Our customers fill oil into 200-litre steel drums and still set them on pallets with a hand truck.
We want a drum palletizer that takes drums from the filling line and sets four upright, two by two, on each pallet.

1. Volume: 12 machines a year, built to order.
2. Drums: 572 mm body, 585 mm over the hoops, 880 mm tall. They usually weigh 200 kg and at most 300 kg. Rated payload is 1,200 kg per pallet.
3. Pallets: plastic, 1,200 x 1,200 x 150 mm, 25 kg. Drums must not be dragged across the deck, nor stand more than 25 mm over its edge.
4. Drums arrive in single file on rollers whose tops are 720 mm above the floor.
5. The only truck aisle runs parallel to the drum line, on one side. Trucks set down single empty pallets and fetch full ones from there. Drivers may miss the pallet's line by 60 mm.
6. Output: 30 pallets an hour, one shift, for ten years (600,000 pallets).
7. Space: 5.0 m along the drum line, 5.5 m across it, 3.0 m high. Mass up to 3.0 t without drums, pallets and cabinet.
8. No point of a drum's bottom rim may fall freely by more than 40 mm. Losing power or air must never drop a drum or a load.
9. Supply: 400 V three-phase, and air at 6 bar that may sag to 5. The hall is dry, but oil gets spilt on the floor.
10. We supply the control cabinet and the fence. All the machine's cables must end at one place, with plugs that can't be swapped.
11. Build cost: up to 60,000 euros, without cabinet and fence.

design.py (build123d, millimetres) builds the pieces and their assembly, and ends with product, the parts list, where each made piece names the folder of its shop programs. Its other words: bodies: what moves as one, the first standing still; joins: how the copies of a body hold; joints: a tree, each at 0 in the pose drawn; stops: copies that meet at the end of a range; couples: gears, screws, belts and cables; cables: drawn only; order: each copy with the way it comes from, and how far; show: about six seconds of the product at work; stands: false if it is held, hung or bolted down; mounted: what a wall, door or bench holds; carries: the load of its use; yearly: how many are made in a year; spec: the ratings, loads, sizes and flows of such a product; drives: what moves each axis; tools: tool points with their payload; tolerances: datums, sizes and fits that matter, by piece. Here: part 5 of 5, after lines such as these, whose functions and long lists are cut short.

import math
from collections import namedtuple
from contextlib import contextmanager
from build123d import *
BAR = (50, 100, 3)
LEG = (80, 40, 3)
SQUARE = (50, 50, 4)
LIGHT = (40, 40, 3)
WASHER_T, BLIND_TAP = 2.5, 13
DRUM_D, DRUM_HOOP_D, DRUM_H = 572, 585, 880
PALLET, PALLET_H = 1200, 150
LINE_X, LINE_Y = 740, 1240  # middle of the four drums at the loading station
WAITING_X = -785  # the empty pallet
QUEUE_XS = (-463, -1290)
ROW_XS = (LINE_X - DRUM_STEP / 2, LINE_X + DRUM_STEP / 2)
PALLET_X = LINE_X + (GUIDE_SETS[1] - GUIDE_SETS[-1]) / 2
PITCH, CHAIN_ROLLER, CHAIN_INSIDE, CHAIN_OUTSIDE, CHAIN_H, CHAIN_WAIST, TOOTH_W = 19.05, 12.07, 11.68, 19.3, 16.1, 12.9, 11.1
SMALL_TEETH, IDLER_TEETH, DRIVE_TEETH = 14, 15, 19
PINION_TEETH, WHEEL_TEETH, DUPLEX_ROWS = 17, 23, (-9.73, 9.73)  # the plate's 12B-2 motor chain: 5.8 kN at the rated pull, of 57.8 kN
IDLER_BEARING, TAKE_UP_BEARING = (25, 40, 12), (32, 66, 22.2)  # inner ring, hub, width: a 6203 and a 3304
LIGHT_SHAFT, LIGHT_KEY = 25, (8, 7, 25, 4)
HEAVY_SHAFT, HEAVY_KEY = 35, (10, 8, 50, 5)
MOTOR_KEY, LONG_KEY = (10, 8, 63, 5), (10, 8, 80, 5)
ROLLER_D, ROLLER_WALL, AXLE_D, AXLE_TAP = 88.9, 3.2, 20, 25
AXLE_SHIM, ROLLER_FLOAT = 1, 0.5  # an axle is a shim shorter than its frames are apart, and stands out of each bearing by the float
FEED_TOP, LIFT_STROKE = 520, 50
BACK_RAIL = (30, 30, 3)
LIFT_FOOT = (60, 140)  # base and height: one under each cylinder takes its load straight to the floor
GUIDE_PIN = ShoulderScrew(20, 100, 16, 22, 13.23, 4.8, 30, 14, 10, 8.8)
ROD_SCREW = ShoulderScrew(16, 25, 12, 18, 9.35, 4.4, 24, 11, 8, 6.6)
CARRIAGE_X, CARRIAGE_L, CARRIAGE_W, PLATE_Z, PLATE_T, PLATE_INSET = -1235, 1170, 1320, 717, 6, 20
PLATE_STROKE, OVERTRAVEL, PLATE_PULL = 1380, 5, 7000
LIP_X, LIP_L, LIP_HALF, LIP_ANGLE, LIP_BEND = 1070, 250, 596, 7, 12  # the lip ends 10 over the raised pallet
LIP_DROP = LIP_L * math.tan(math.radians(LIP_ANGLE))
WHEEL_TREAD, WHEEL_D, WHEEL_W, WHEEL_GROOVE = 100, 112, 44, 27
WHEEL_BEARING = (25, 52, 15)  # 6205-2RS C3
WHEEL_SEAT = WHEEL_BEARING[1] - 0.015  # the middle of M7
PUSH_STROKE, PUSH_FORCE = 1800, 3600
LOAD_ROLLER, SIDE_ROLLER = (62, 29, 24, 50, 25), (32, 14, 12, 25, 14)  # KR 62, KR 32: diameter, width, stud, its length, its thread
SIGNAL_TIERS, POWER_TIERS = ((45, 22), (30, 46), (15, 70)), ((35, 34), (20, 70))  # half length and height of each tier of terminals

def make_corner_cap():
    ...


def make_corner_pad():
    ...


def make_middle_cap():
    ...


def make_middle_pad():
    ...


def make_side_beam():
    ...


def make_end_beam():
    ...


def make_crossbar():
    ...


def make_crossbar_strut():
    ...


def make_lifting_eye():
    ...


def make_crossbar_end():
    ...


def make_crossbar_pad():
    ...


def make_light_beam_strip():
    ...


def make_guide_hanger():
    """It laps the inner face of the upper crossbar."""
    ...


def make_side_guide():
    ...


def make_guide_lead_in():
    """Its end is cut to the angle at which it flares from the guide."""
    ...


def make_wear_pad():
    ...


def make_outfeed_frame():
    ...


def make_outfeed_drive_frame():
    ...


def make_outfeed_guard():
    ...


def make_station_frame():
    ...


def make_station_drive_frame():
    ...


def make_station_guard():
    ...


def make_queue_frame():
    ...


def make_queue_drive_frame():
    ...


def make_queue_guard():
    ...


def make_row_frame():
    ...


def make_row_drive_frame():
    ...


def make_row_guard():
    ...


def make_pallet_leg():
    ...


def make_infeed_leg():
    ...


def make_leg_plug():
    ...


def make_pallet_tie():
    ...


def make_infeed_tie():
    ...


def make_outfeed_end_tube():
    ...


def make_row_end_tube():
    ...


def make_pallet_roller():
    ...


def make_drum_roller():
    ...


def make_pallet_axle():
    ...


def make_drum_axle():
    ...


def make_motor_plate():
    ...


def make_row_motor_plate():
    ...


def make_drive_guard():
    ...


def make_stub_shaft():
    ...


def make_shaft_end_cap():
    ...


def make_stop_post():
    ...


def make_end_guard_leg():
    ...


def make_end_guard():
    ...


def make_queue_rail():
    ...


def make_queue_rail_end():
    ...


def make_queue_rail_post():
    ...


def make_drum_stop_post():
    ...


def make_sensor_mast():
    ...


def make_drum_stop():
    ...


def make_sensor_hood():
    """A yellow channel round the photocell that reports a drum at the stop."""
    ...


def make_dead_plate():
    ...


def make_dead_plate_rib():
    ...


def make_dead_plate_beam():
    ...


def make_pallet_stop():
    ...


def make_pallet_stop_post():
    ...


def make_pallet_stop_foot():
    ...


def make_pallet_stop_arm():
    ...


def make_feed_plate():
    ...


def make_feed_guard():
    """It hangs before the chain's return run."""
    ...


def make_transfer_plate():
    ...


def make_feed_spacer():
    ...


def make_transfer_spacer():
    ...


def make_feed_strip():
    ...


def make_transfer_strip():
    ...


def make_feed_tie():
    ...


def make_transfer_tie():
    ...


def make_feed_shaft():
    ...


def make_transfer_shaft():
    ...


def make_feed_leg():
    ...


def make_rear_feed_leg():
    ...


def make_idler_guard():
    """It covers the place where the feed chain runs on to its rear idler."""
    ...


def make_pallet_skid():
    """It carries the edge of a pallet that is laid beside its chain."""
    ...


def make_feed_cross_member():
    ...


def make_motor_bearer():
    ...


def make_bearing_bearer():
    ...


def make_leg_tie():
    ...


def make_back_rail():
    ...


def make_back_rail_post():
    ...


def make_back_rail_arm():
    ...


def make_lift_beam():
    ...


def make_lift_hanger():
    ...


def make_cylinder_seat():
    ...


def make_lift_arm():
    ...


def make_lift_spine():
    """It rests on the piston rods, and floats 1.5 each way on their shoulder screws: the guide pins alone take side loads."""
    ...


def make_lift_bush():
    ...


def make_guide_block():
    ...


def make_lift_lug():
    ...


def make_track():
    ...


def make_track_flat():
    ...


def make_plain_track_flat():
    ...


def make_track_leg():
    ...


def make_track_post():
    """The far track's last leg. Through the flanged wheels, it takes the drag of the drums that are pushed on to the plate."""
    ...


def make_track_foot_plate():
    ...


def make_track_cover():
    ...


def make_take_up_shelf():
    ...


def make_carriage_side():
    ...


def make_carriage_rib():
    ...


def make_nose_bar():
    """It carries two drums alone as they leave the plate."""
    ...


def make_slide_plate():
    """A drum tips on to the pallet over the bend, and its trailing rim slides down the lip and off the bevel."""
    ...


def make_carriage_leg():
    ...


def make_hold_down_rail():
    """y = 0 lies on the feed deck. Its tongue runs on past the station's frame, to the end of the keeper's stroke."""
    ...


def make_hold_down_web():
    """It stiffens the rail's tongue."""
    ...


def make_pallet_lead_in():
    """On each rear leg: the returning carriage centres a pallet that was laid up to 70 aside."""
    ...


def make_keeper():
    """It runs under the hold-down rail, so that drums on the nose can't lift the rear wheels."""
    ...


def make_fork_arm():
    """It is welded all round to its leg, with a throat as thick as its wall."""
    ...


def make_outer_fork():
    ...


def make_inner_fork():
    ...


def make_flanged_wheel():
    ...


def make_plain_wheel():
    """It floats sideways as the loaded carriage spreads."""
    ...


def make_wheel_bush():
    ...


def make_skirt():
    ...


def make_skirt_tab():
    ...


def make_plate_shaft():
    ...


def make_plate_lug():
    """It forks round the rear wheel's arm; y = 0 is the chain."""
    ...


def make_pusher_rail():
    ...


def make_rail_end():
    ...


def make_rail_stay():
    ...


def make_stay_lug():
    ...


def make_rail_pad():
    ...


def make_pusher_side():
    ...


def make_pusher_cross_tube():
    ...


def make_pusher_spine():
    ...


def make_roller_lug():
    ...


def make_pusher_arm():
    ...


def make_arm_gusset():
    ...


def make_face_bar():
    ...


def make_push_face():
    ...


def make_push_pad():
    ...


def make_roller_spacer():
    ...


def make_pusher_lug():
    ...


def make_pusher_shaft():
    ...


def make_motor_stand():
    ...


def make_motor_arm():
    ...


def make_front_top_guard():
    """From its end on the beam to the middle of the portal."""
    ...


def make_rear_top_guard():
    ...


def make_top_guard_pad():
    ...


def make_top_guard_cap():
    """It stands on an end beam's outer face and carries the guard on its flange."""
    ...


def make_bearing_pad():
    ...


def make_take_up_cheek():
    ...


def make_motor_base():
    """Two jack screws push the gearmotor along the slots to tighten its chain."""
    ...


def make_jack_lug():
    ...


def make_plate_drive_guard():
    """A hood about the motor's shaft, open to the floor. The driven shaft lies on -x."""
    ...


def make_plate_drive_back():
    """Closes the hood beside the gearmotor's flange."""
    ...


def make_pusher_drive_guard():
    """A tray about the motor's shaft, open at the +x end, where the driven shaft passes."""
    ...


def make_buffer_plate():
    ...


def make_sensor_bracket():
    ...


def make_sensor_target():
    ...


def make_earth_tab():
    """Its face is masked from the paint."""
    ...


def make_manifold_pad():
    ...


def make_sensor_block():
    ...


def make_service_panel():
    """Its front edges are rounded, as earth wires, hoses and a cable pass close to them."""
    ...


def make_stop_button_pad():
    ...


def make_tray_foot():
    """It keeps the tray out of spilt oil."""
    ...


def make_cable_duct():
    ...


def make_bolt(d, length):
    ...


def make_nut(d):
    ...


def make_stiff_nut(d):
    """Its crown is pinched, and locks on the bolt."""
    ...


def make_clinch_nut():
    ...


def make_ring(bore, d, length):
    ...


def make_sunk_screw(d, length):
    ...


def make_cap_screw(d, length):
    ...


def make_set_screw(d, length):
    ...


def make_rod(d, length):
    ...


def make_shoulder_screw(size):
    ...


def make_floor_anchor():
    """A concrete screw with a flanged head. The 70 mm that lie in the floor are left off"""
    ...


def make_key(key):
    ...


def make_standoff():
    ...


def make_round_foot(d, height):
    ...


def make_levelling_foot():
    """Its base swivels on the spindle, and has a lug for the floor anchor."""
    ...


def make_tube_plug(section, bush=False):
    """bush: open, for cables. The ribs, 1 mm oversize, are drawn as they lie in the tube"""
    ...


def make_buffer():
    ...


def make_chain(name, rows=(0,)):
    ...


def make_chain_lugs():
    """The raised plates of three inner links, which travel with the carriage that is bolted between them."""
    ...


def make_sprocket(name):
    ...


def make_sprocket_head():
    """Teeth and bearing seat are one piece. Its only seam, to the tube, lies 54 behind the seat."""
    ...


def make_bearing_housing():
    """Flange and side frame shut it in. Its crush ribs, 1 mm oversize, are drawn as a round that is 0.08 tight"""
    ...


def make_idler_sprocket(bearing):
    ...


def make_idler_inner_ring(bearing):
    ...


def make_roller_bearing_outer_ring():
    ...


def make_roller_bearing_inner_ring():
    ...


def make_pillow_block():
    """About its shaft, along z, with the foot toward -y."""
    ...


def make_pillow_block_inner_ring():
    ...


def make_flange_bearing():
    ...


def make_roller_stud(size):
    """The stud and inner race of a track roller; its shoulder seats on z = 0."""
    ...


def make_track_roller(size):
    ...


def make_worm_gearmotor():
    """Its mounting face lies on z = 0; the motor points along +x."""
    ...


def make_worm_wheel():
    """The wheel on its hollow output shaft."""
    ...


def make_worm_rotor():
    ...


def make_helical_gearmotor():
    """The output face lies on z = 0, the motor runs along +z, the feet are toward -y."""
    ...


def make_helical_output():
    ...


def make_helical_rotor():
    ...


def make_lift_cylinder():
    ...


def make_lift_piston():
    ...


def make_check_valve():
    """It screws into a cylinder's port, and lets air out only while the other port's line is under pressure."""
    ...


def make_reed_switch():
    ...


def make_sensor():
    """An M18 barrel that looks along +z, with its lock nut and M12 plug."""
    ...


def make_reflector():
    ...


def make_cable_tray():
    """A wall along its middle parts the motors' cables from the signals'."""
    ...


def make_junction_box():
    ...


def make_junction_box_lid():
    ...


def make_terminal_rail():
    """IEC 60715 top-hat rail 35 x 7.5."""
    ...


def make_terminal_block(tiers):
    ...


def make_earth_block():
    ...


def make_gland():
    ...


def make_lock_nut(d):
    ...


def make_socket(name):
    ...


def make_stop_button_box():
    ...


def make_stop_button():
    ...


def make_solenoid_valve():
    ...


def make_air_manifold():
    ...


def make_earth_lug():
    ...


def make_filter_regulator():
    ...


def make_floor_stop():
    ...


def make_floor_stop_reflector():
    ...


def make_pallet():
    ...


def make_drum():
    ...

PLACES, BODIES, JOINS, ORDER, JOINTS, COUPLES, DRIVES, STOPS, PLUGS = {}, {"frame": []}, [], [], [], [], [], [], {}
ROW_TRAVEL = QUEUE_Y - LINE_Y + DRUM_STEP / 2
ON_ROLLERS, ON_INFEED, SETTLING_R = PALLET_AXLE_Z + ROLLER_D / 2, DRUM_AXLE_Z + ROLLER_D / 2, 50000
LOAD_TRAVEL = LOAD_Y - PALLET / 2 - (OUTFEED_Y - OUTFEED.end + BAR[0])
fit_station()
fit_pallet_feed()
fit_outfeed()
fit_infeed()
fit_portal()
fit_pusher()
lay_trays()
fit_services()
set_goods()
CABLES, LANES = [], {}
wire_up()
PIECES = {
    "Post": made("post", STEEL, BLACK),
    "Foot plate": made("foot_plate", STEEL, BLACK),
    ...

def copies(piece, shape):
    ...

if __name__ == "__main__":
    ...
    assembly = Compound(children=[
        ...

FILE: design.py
        *copies("Corner cap", make_corner_cap()),  # Corner cap
        *copies("Corner pad", make_corner_pad()),  # Corner pad
        *copies("Middle cap", make_middle_cap()),  # Middle cap
        *copies("Middle pad", make_middle_pad()),  # Middle pad
        *copies("Side beam", make_side_beam()),  # Side beam
        *copies("End beam", make_end_beam()),  # End beam
        *copies("Crossbar", make_crossbar()),  # Crossbar
        *copies("Crossbar strut", make_crossbar_strut()),  # Crossbar strut
        *copies("Crossbar end", make_crossbar_end()),  # Crossbar end
        *copies("Crossbar pad", make_crossbar_pad()),  # Crossbar pad
        *copies("Guide hanger", make_guide_hanger()),  # Guide hanger
        *copies("Side guide", make_side_guide()),  # Side guide
        *copies("Guide lead-in", make_guide_lead_in()),  # Guide lead-in
        *copies("Outfeed frame", make_outfeed_frame()),  # Outfeed frame
        *copies("Outfeed drive frame", make_outfeed_drive_frame()),  # Outfeed drive frame
        *copies("Outfeed guard", make_outfeed_guard()),  # Outfeed guard
        *copies("Station frame", make_station_frame()),  # Station frame
        *copies("Station drive frame", make_station_drive_frame()),  # Station drive frame
        *copies("Station guard", make_station_guard()),  # Station guard
        *copies("Queue frame", make_queue_frame()),  # Queue frame
        *copies("Queue drive frame", make_queue_drive_frame()),  # Queue drive frame
        *copies("Queue guard", make_queue_guard()),  # Queue guard
        *copies("Row frame", make_row_frame()),  # Row frame
        *copies("Row drive frame", make_row_drive_frame()),  # Row drive frame
        *copies("Row guard", make_row_guard()),  # Row guard
        *copies("Pallet leg", make_pallet_leg()),  # Pallet leg
        *copies("Infeed leg", make_infeed_leg()),  # Infeed leg
        *copies("Leg plug", make_leg_plug()),  # Leg plug
        *copies("Pallet tie", make_pallet_tie()),  # Pallet tie
        *copies("Infeed tie", make_infeed_tie()),  # Infeed tie
        *copies("Outfeed end tube", make_outfeed_end_tube()),  # Outfeed end tube
        *copies("Row end tube", make_row_end_tube()),  # Row end tube
        *copies("Motor plate", make_motor_plate()),  # Motor plate
        *copies("Drive guard", make_drive_guard()),  # Drive guard
        *copies("Stop post", make_stop_post()),  # Stop post
        *copies("Drum stop post", make_drum_stop_post()),  # Drum stop post
        *copies("Sensor mast", make_sensor_mast()),  # Sensor mast
        *copies("Drum stop", make_drum_stop()),  # Drum stop
        *copies("Dead plate rib", make_dead_plate_rib()),  # Dead plate rib
        *copies("Dead plate beam", make_dead_plate_beam()),  # Dead plate beam
        *copies("Pallet stop", make_pallet_stop()),  # Pallet stop
        *copies("Pallet stop post", make_pallet_stop_post()),  # Pallet stop post
        *copies("Pallet stop arm", make_pallet_stop_arm()),  # Pallet stop arm
        *copies("Feed plate", make_feed_plate()),  # Feed plate
        *copies("Transfer plate", make_transfer_plate()),  # Transfer plate
        *copies("Feed spacer", make_feed_spacer()),  # Feed spacer
        *copies("Transfer spacer", make_transfer_spacer()),  # Transfer spacer
        *copies("Feed tie", make_feed_tie()),  # Feed tie
        *copies("Transfer tie", make_transfer_tie()),  # Transfer tie
        *copies("Feed leg", make_feed_leg()),  # Feed leg
        *copies("Rear feed leg", make_rear_feed_leg()),  # Rear feed leg
        *copies("Pallet skid", make_pallet_skid()),  # Pallet skid
        *copies("Feed cross member", make_feed_cross_member()),  # Feed cross member
        *copies("Motor bearer", make_motor_bearer()),  # Motor bearer
        *copies("Motor base", make_motor_base()),  # Motor base
        *copies("Leg tie", make_leg_tie()),  # Leg tie
        *copies("Lift beam", make_lift_beam()),  # Lift beam
        *copies("Lift hanger", make_lift_hanger()),  # Lift hanger
        *copies("Cylinder seat", make_cylinder_seat()),  # Cylinder seat
        *copies("Lift spine", make_lift_spine()),  # Lift spine
        *copies("Guide block", make_guide_block()),  # Guide block
        *copies("Lift lug", make_lift_lug()),  # Lift lug
        *copies("Track", make_track()),  # Track
        *copies("Track leg", make_track_leg()),  # Track leg
        *copies("Track cover", make_track_cover()),  # Track cover
        *copies("Feed guard", make_feed_guard()),  # Feed guard
        *copies("Idler guard", make_idler_guard()),  # Idler guard
        *copies("Bearing bearer", make_bearing_bearer()),  # Bearing bearer
        *copies("Lifting eye", make_lifting_eye()),  # Lifting eye
        *copies("Take-up shelf", make_take_up_shelf()),  # Take-up shelf
        *copies("Pusher rail", make_pusher_rail()),  # Pusher rail
        *copies("Rail end", make_rail_end()),  # Rail end
        *copies("Rail pad", make_rail_pad()),  # Rail pad
        *copies("Pusher side", make_pusher_side()),  # Pusher side
        *copies("Pusher cross tube", make_pusher_cross_tube()),  # Pusher cross tube
        *copies("Pusher spine", make_pusher_spine()),  # Pusher spine
        *copies("Roller lug", make_roller_lug()),  # Roller lug
        *copies("Pusher arm", make_pusher_arm()),  # Pusher arm
        *copies("Arm gusset", make_arm_gusset()),  # Arm gusset
        *copies("Face bar", make_face_bar()),  # Face bar
        *copies("Push face", make_push_face()),  # Push face
        *copies("Pusher lug", make_pusher_lug()),  # Pusher lug
        *copies("Motor stand", make_motor_stand()),  # Motor stand
        *copies("Motor arm", make_motor_arm()),  # Motor arm
        *copies("Front top guard", make_front_top_guard()),  # Front top guard
        *copies("Rear top guard", make_rear_top_guard()),  # Rear top guard
        *copies("Top guard cap", make_top_guard_cap()),  # Top guard cap
        *copies("Bearing pad", make_bearing_pad()),  # Bearing pad
        *copies("Take-up cheek", make_take_up_cheek()),  # Take-up cheek
        *copies("Jack lug", make_jack_lug()),  # Jack lug
        *copies("Plate drive guard", make_plate_drive_guard()),  # Plate drive guard
        *copies("Plate drive back", make_plate_drive_back()),  # Plate drive back
        *copies("Pusher drive guard", make_pusher_drive_guard()),  # Pusher drive guard
        *copies("Buffer plate", make_buffer_plate()),  # Buffer plate
        *copies("Sensor bracket", make_sensor_bracket()),  # Sensor bracket
        *copies("Sensor block", make_sensor_block()),  # Sensor block
        *copies("Service panel", make_service_panel()),  # Service panel
        *copies("Stop button pad", make_stop_button_pad()),  # Stop button pad
        *copies("Cable duct", make_cable_duct()),  # Cable duct
        *copies("Pallet stop foot", make_pallet_stop_foot()),  # Pallet stop foot
        *copies("Row motor plate", make_row_motor_plate()),  # Row motor plate
        *copies("Lift arm", make_lift_arm()),  # Lift arm
        *copies("Manifold pad", make_manifold_pad()),  # Manifold pad
        *copies("Hold-down rail", make_hold_down_rail()),  # Hold-down rail
        *copies("Hold-down web", make_hold_down_web()),  # Hold-down web
        *copies("Rail stay", make_rail_stay()),  # Rail stay
        *copies("Stay lug", make_stay_lug()),  # Stay lug
        *copies("Top guard pad", make_top_guard_pad()),  # Top guard pad
        *copies("Sensor target", make_sensor_target()),  # Sensor target
        *copies("Earth tab", make_earth_tab()),  # Earth tab
        *copies("Plate lug", make_plate_lug()),  # Plate lug
        *copies("Keeper", make_keeper()),  # Keeper
        *copies("Pallet lead-in", make_pallet_lead_in()),  # Pallet lead-in
        *copies("End guard leg", make_end_guard_leg()),  # End guard leg
        *copies("End guard", make_end_guard()),  # End guard
        *copies("Queue rail", make_queue_rail()),  # Queue rail
        *copies("Queue rail end", make_queue_rail_end()),  # Queue rail end
        *copies("Queue rail post", make_queue_rail_post()),  # Queue rail post
        *copies("Sensor hood", make_sensor_hood()),  # Sensor hood
        *copies("Back rail", make_back_rail()),  # Back rail
        *copies("Back rail post", make_back_rail_post()),  # Back rail post
        *copies("Back rail arm", make_back_rail_arm()),  # Back rail arm
        *copies("Carriage side", make_carriage_side()),  # Carriage side
        *copies("Carriage rib", make_carriage_rib()),  # Carriage rib
        *copies("Carriage leg", make_carriage_leg()),  # Carriage leg
        *copies("Fork arm", make_fork_arm()),  # Fork arm
        *copies("Outer fork", make_outer_fork()),  # Outer fork
        *copies("Inner fork", make_inner_fork()),  # Inner fork
        *copies("Nose bar", make_nose_bar()),  # Nose bar
        *copies("Skirt tab", make_skirt_tab()),  # Skirt tab
        *copies("Pallet roller", make_pallet_roller()),  # Pallet roller
        *copies("Drum roller", make_drum_roller()),  # Drum roller
        *copies("Pallet axle", make_pallet_axle()),  # Pallet axle
        *copies("Drum axle", make_drum_axle()),  # Drum axle
        *copies("Light beam strip", make_light_beam_strip()),  # Light beam strip
        *copies("Wheel bush", make_wheel_bush()),  # Wheel bush
        *copies("Tray foot", make_tray_foot()),  # Tray foot
        *copies("Shaft end cap", make_shaft_end_cap()),  # Shaft end cap
        *copies("Roller spacer", make_roller_spacer()),  # Roller spacer
        *copies("Stub shaft", make_stub_shaft()),  # Stub shaft
        *copies("Feed shaft", make_feed_shaft()),  # Feed shaft
        *copies("Transfer shaft", make_transfer_shaft()),  # Transfer shaft
        *copies("Plate shaft", make_plate_shaft()),  # Plate shaft
        *copies("Pusher shaft", make_pusher_shaft()),  # Pusher shaft
        *copies("Lift bush", make_lift_bush()),  # Lift bush
        *copies("Slide plate", make_slide_plate()),  # Slide plate
        *copies("Dead plate", make_dead_plate()),  # Dead plate
        *copies("Skirt", make_skirt()),  # Skirt
        *copies("Track flat", make_track_flat()),  # Track flat
        *copies("Plain track flat", make_plain_track_flat()),  # Plain track flat
        *copies("Flanged wheel", make_flanged_wheel()),  # Flanged wheel
        *copies("Plain wheel", make_plain_wheel()),  # Plain wheel
        *copies("Push pad", make_push_pad()),  # Push pad
        *copies("Wear pad", make_wear_pad()),  # Wear pad
        *copies("Feed strip", make_feed_strip()),  # Feed strip
        *copies("Transfer strip", make_transfer_strip()),  # Transfer strip
        *copies("Track post", make_track_post()),  # Track post
        *copies("Track foot plate", make_track_foot_plate()),  # Track foot plate
        *copies("Bolt M5x8", make_bolt(5, 8)),  # Bolt M5x8
        *copies("Bolt M6x10", make_bolt(6, 10)),  # Bolt M6x10
        *copies("Bolt M6x25", make_bolt(6, 25)),  # Bolt M6x25
        *copies("Bolt M8x12", make_bolt(8, 12)),  # Bolt M8x12
        *copies("Bolt M8x16", make_bolt(8, 16)),  # Bolt M8x16
        *copies("Bolt M8x20", make_bolt(8, 20)),  # Bolt M8x20
        *copies("Bolt M10x20", make_bolt(10, 20)),  # Bolt M10x20
        *copies("Bolt M10x25", make_bolt(10, 25)),  # Bolt M10x25
        *copies("Bolt M10x50", make_bolt(10, 50)),  # Bolt M10x50
        *copies("Bolt M10x80", make_bolt(10, 80)),  # Bolt M10x80
        *copies("Bolt M12x25", make_bolt(12, 25)),  # Bolt M12x25
        *copies("Bolt M14x40", make_bolt(14, 40)),  # Bolt M14x40
        *copies("Bolt M14x55", make_bolt(14, 55)),  # Bolt M14x55
        *copies("Bolt M16x65", make_bolt(16, 65)),  # Bolt M16x65
        *copies("Nut M4", make_nut(4)),  # Nut M4
        *copies("Nut M10", make_nut(10)),  # Nut M10
        *copies("Nut M14", make_nut(14)),  # Nut M14
        *copies("Nut M20", make_nut(20)),  # Nut M20
        *copies("Nut M12 fine", make_nut(12)),  # Nut M12 fine
        *copies("Nut M24 fine", make_nut(24)),  # Nut M24 fine
        *copies("Clinch nut M6", make_clinch_nut()),  # Clinch nut M6
        *copies("Washer M12", make_ring(13, 24, WASHER_T)),  # Washer M12
        *copies("Washer M14", make_ring(15, 28, WASHER_T)),  # Washer M14
        *copies("Washer M16", make_ring(17, 30, 3)),  # Washer M16
        *copies("Sunk screw M6x12", make_sunk_screw(6, 12)),  # Sunk screw M6x12
        *copies("Sunk screw M6x20", make_sunk_screw(6, 20)),  # Sunk screw M6x20
        *copies("Sunk screw M10x70", make_sunk_screw(10, 70)),  # Sunk screw M10x70
        *copies("Cap screw M4x12", make_cap_screw(4, 12)),  # Cap screw M4x12
        *copies("Cap screw M4x25", make_cap_screw(4, 25)),  # Cap screw M4x25
        *copies("Set screw M6x6", make_set_screw(6, 6)),  # Set screw M6x6
        *copies("Set screw M6x12", make_set_screw(6, 12)),  # Set screw M6x12
        *copies("Guide rod", make_rod(20, 250)),  # Guide rod
        *copies("Wheel bearing outer ring", make_ring(33.7, *WHEEL_BEARING[1:])),  # Wheel bearing outer ring
        *copies("Wheel bearing inner ring", make_ring(WHEEL_BEARING[0], 33.6, WHEEL_BEARING[2])),  # Wheel bearing inner ring
        *copies("Stiff nut M6", make_stiff_nut(6)),  # Stiff nut M6
        *copies("Stiff nut M16", make_stiff_nut(16)),  # Stiff nut M16
        *copies("Axle shim", make_ring(10.2, 16, AXLE_SHIM)),  # Axle shim
        *copies("Key 8x7x25", make_key(LIGHT_KEY)),  # Key 8x7x25
        *copies("Key 10x8x50", make_key(HEAVY_KEY)),  # Key 10x8x50
        *copies("Key 10x8x63", make_key(MOTOR_KEY)),  # Key 10x8x63
        *copies("Key 10x8x80", make_key(LONG_KEY)),  # Key 10x8x80
        *copies("Shoulder screw", make_shoulder_screw(GUIDE_PIN)),  # Shoulder screw
        *copies("Rod screw", make_shoulder_screw(ROD_SCREW)),  # Rod screw
        *copies("Floor anchor", make_floor_anchor()),  # Floor anchor
        *copies("Standoff", make_standoff()),  # Standoff
        *copies("Levelling foot", make_levelling_foot()),  # Levelling foot
        *copies("Lift foot", make_round_foot(*LIFT_FOOT)),  # Lift foot
        *copies("Tube plug 50", make_tube_plug(SQUARE)),  # Tube plug 50
        *copies("Tube plug 40", make_tube_plug(LIGHT)),  # Tube plug 40
        *copies("Tube plug 30", make_tube_plug(BACK_RAIL)),  # Tube plug 30
        *copies("Tube plug 80x40", make_tube_plug(LEG)),  # Tube plug 80x40
        *copies("Tube plug 100x50", make_tube_plug(BAR)),  # Tube plug 100x50
        *copies("Duct grommet", make_tube_plug(LEG, bush=True)),  # Duct grommet
        *copies("Buffer", make_buffer()),  # Buffer
        *copies("Pallet roller chain", make_chain("Pallet roller chain")),  # Pallet roller chain
        *copies("Drum roller chain", make_chain("Drum roller chain")),  # Drum roller chain
        *copies("Motor chain", make_chain("Motor chain")),  # Motor chain
        *copies("Plate motor chain", make_chain("Plate motor chain", DUPLEX_ROWS)),  # Plate motor chain
        *copies("Pusher motor chain", make_chain("Pusher motor chain")),  # Pusher motor chain
        *copies("Feed chain", make_chain("Feed chain")),  # Feed chain
        *copies("Transfer chain", make_chain("Transfer chain")),  # Transfer chain
        *copies("Plate chain", make_chain("Plate chain")),  # Plate chain
        *copies("Pusher chain", make_chain("Pusher chain")),  # Pusher chain
        *copies("Plate chain lugs", make_chain_lugs()),  # Plate chain lugs
        *copies("Pusher chain lugs", make_chain_lugs()),  # Pusher chain lugs
        *copies("Sprocket head", make_sprocket_head()),  # Sprocket head
        *copies("Bearing housing", make_bearing_housing()),  # Bearing housing
        *copies("Small sprocket", make_sprocket("Small sprocket")),  # Small sprocket
        *copies("Drive sprocket", make_sprocket("Drive sprocket")),  # Drive sprocket
        *copies("Duplex pinion", make_sprocket("Duplex pinion")),  # Duplex pinion
        *copies("Duplex sprocket", make_sprocket("Duplex sprocket")),  # Duplex sprocket
        *copies("Idler sprocket", make_idler_sprocket(IDLER_BEARING)),  # Idler sprocket
        *copies("Idler inner ring", make_idler_inner_ring(IDLER_BEARING)),  # Idler inner ring
        *copies("Take-up sprocket", make_idler_sprocket(TAKE_UP_BEARING)),  # Take-up sprocket
        *copies("Take-up inner ring", make_idler_inner_ring(TAKE_UP_BEARING)),  # Take-up inner ring
        *copies("Roller bearing outer ring", make_roller_bearing_outer_ring()),  # Roller bearing outer ring
        *copies("Roller bearing inner ring", make_roller_bearing_inner_ring()),  # Roller bearing inner ring
        *copies("Pillow block", make_pillow_block()),  # Pillow block
        *copies("Pillow block inner ring", make_pillow_block_inner_ring()),  # Pillow block inner ring
        *copies("Flange bearing", make_flange_bearing()),  # Flange bearing
        *copies("Flange bearing inner ring", make_ring(LIGHT_SHAFT, 34, 27)),  # Flange bearing inner ring
        *copies("Worm gearmotor", make_worm_gearmotor()),  # Worm gearmotor
        *copies("Worm wheel", make_worm_wheel()),  # Worm wheel
        *copies("Worm rotor", make_worm_rotor()),  # Worm rotor
        *copies("Helical gearmotor", make_helical_gearmotor()),  # Helical gearmotor
        *copies("Helical output shaft", make_helical_output()),  # Helical output shaft
        *copies("Helical rotor", make_helical_rotor()),  # Helical rotor
        *copies("Lift cylinder", make_lift_cylinder()),  # Lift cylinder
        *copies("Lift piston", make_lift_piston()),  # Lift piston
        *copies("Photocell", make_sensor()),  # Photocell
        *copies("Light barrier", make_sensor()),  # Light barrier
        *copies("Reed switch", make_reed_switch()),  # Reed switch
        *copies("Air manifold", make_air_manifold()),  # Air manifold
        *copies("Check valve", make_check_valve()),  # Check valve
        *copies("Earth lug", make_earth_lug()),  # Earth lug
        *copies("Distance sensor", make_sensor()),  # Distance sensor
        *copies("Proximity switch", make_sensor()),  # Proximity switch
        *copies("Reflector", make_reflector()),  # Reflector
        *copies("Cable tray", make_cable_tray()),  # Cable tray
        *copies("Junction box", make_junction_box()),  # Junction box
        *copies("Junction box lid", make_junction_box_lid()),  # Junction box lid
        *copies("Terminal rail", make_terminal_rail()),  # Terminal rail
        *copies("Power terminal block", make_terminal_block(POWER_TIERS)),  # Power terminal block
        *copies("Signal terminal block", make_terminal_block(SIGNAL_TIERS)),  # Signal terminal block
        *copies("Earth terminal block", make_earth_block()),  # Earth terminal block
        *copies("Cable gland", make_gland()),  # Cable gland
        *copies("Gland nut", make_lock_nut(20)),  # Gland nut
        *copies("EMC gland", make_gland()),  # EMC gland
        *copies("EMC gland nut", make_lock_nut(20)),  # EMC gland nut
        *copies("Power socket", make_socket("Power socket")),  # Power socket
        *copies("Signal socket", make_socket("Signal socket")),  # Signal socket
        *copies("Stop button box", make_stop_button_box()),  # Stop button box
        *copies("Stop button", make_stop_button()),  # Stop button
        *copies("Solenoid valve", make_solenoid_valve()),  # Solenoid valve
        *copies("Filter regulator", make_filter_regulator()),  # Filter regulator
        *copies("Floor stop", make_floor_stop()),  # Floor stop
        *copies("Floor stop reflector", make_floor_stop_reflector()),  # Floor stop reflector
        *copies("Pallet", make_pallet()),  # Pallet
        *copies("Drum", make_drum()),  # Drum
        *copies("Load roller", make_track_roller(LOAD_ROLLER)),  # Load roller
        *copies("Load roller stud", make_roller_stud(LOAD_ROLLER)),  # Load roller stud
        *copies("Side roller", make_track_roller(SIDE_ROLLER)),  # Side roller
        *copies("Side roller stud", make_roller_stud(SIDE_ROLLER)),  # Side roller stud
    ])

ROLL = 360 / (math.pi * ROLLER_D)  # degrees of a roller for a millimetre of the goods
PULL = 360 / (SMALL_TEETH * PITCH)  # and of a chain deck's shaft
SETTLE = math.degrees(1 / SETTLING_R)
DROP, SINKING = (ON_INFEED - FEED_TOP - PALLET_H - 1) * SETTLE, (FEED_TOP - ON_ROLLERS - 0.5) * SETTLE
PALLET_TRAVEL, NEXT_ROW = PALLET_X - WAITING_X, ROW_XS[0] - QUEUE_XS[1]

def stripping(drum, x):
    crest = x - DRUM_HOOP_D / 2 - CARRIAGE_X - LIP_X
    return [{"move": {"push": 0, "plate": crest}, "seconds": 0.4},
            {"move": {"plate": crest - LIP_L, drum + ".turn": (ON_INFEED - PLATE_Z + LIP_DROP - 1) * SETTLE}, "seconds": 0.3},
            {"move": {"plate": crest - LIP_L - 30, drum + ".turn": DROP}, "seconds": 0.1}]


product = {
    "name": "Slide-plate drum palletizer",
    "yearly": 12,
    "pieces": PIECES,
    "bodies": BODIES,
    # Welds are MIG fillets, stitched along tracks and deck plates. Bolts and rods are 8.8; in tapped holes they are set with threadlocker.
    # Rails and crossbars are shimmed at one end, the pusher's gearmotor and the track post under their feet; the shims are left off
    "joins": JOINS,
    "joints": JOINTS,
    "stops": STOPS,
    "couples": COUPLES,
    "drives": DRIVES,
    "tools": [{"on": "Slide plate-1", "at": [CARRIAGE_X + CARRIAGE_L / 2, LINE_Y, PLATE_Z], "payload_kg": 1200}],
    # The control cabinet stands apart. Its rails come in by the junction box's two sockets, which differ in size:
    #   400 V three-phase with earth, from isolator, 20 A breaker and main contactor through eight inverters, which trip on overload: power socket.
    #   24 V DC, fused at 4 A, from the cabinet's power supply, with the PLC's inputs and outputs: signal socket.
    # Pusher and plate motors, 3.5 A, 5.3 A peak: a 2.2 kW inverter and a brake contactor each; screened cable 4 G 1.5 + 2 x 0.75, d 10.
    # Six conveyor motors, 1.5 A, 2.3 A peak: a 0.75 kW inverter each; screened cable 4 G 1.5, d 10. All fans sit on the motor shafts.
    # Two encoders, 24 V: the inverters' encoder inputs; screened cable 8 x 0.14, d 6.
    # Motor and encoder screens are bonded all round in metal glands. Motor cables have their own duct, side of each tray and terminals.
    # Two coils of the lift valve and one of the dump valve, 0.13 A: a PLC output each; cable 4 x 0.5, d 6. Air at 6 bar, 5 at least; hose d 8.
    # Two stop buttons: two channels of a safety relay, which drops main contactor, brakes and all three coils; cable 4 x 0.5, d 6.
    #   Both air lines are then vented, the check valves in the cylinders' ports shut, and the lift stays where it is.
    # The paths of plate, pusher and goods, the chains' working runs and the guards' undersides are open:
    #   the machine runs only inside the site's fence, whose door switch and light curtain go to the same relay.
    #   The place where pallets are laid on has a light curtain of its own, which holds only the plate and the pallet feed.
    # Each frame, the box and its lid have an earth wire on a stud of their own, 10 mm2, d 6; in the box they end on the 16 mm2 earth block.
    #   The service panel's last lug takes the cabinet's own 10 mm2 earth wire, which stays on when the plugs are drawn.
    # Outside the trays and the duct, cables are tied to the steelwork every 300 mm; the ties are left off
    "cables": CABLES,
    "order": ORDER,
    "show": [
        {"move": {"load": LOAD_TRAVEL, "outfeed": LOAD_TRAVEL * ROLL, "station": LOAD_TRAVEL * ROLL}, "seconds": 1},
        {"move": {"lift": LIFT_STROKE}, "seconds": 0.3},
        {"move": {"empty pallet.slide": PALLET_TRAVEL, "pallet feed": -PALLET_TRAVEL * PULL, "transfer": PALLET_TRAVEL * PULL}, "seconds": 1},
        {"move": {"plate": PLATE_STROKE}, "seconds": 1},
        {"move": {"push": ROW_TRAVEL + 16, "drum 1.slide": ROW_TRAVEL, "drum 2.slide": ROW_TRAVEL}, "seconds": 1.2},
        *stripping("drum 1", ROW_XS[1]),
        *stripping("drum 2", ROW_XS[0]),
        {"move": {"plate": 0, "lift": 0, "empty pallet.turn": SINKING, "drum 1.turn": DROP + SINKING, "drum 2.turn": DROP + SINKING}, "seconds": 0.3},
        {"move": {"queue": NEXT_ROW * ROLL, "row": NEXT_ROW * ROLL, "drum 3": ROW_XS[1] - QUEUE_XS[0], "drum 4": NEXT_ROW}, "seconds": 1},
    ],
    "carries": [{"on": ["Slide plate-1"], "newtons": 11800}],  # four drums of 300 kg
    "spec": {
        "grams": 2200000,
        "volts": 400,
        "loads": [{"on": "Side guide-1", "newtons": PLATE_PULL, "way": [-1, 0, 0]}, {"on": "Push face-1", "newtons": PUSH_FORCE, "way": [0, 1, 0]}],
    },
    "tolerances": {wheel: {"features": [{"at": [WHEEL_SEAT / 2, 0, s * (WHEEL_W - WHEEL_BEARING[2]) / 2], "size": "JS7"} for s in (-1, 1)]}
                   for wheel in ("Flanged wheel", "Plain wheel")},
    "stands": False,
    "mounted": [f"{piece}-{k + 1}" for piece in ("Levelling foot", "Foot plate", "Track foot plate", "Floor stop", "Tray foot", "Floor anchor")
                for k in range(len(PLACES[piece]))],
}
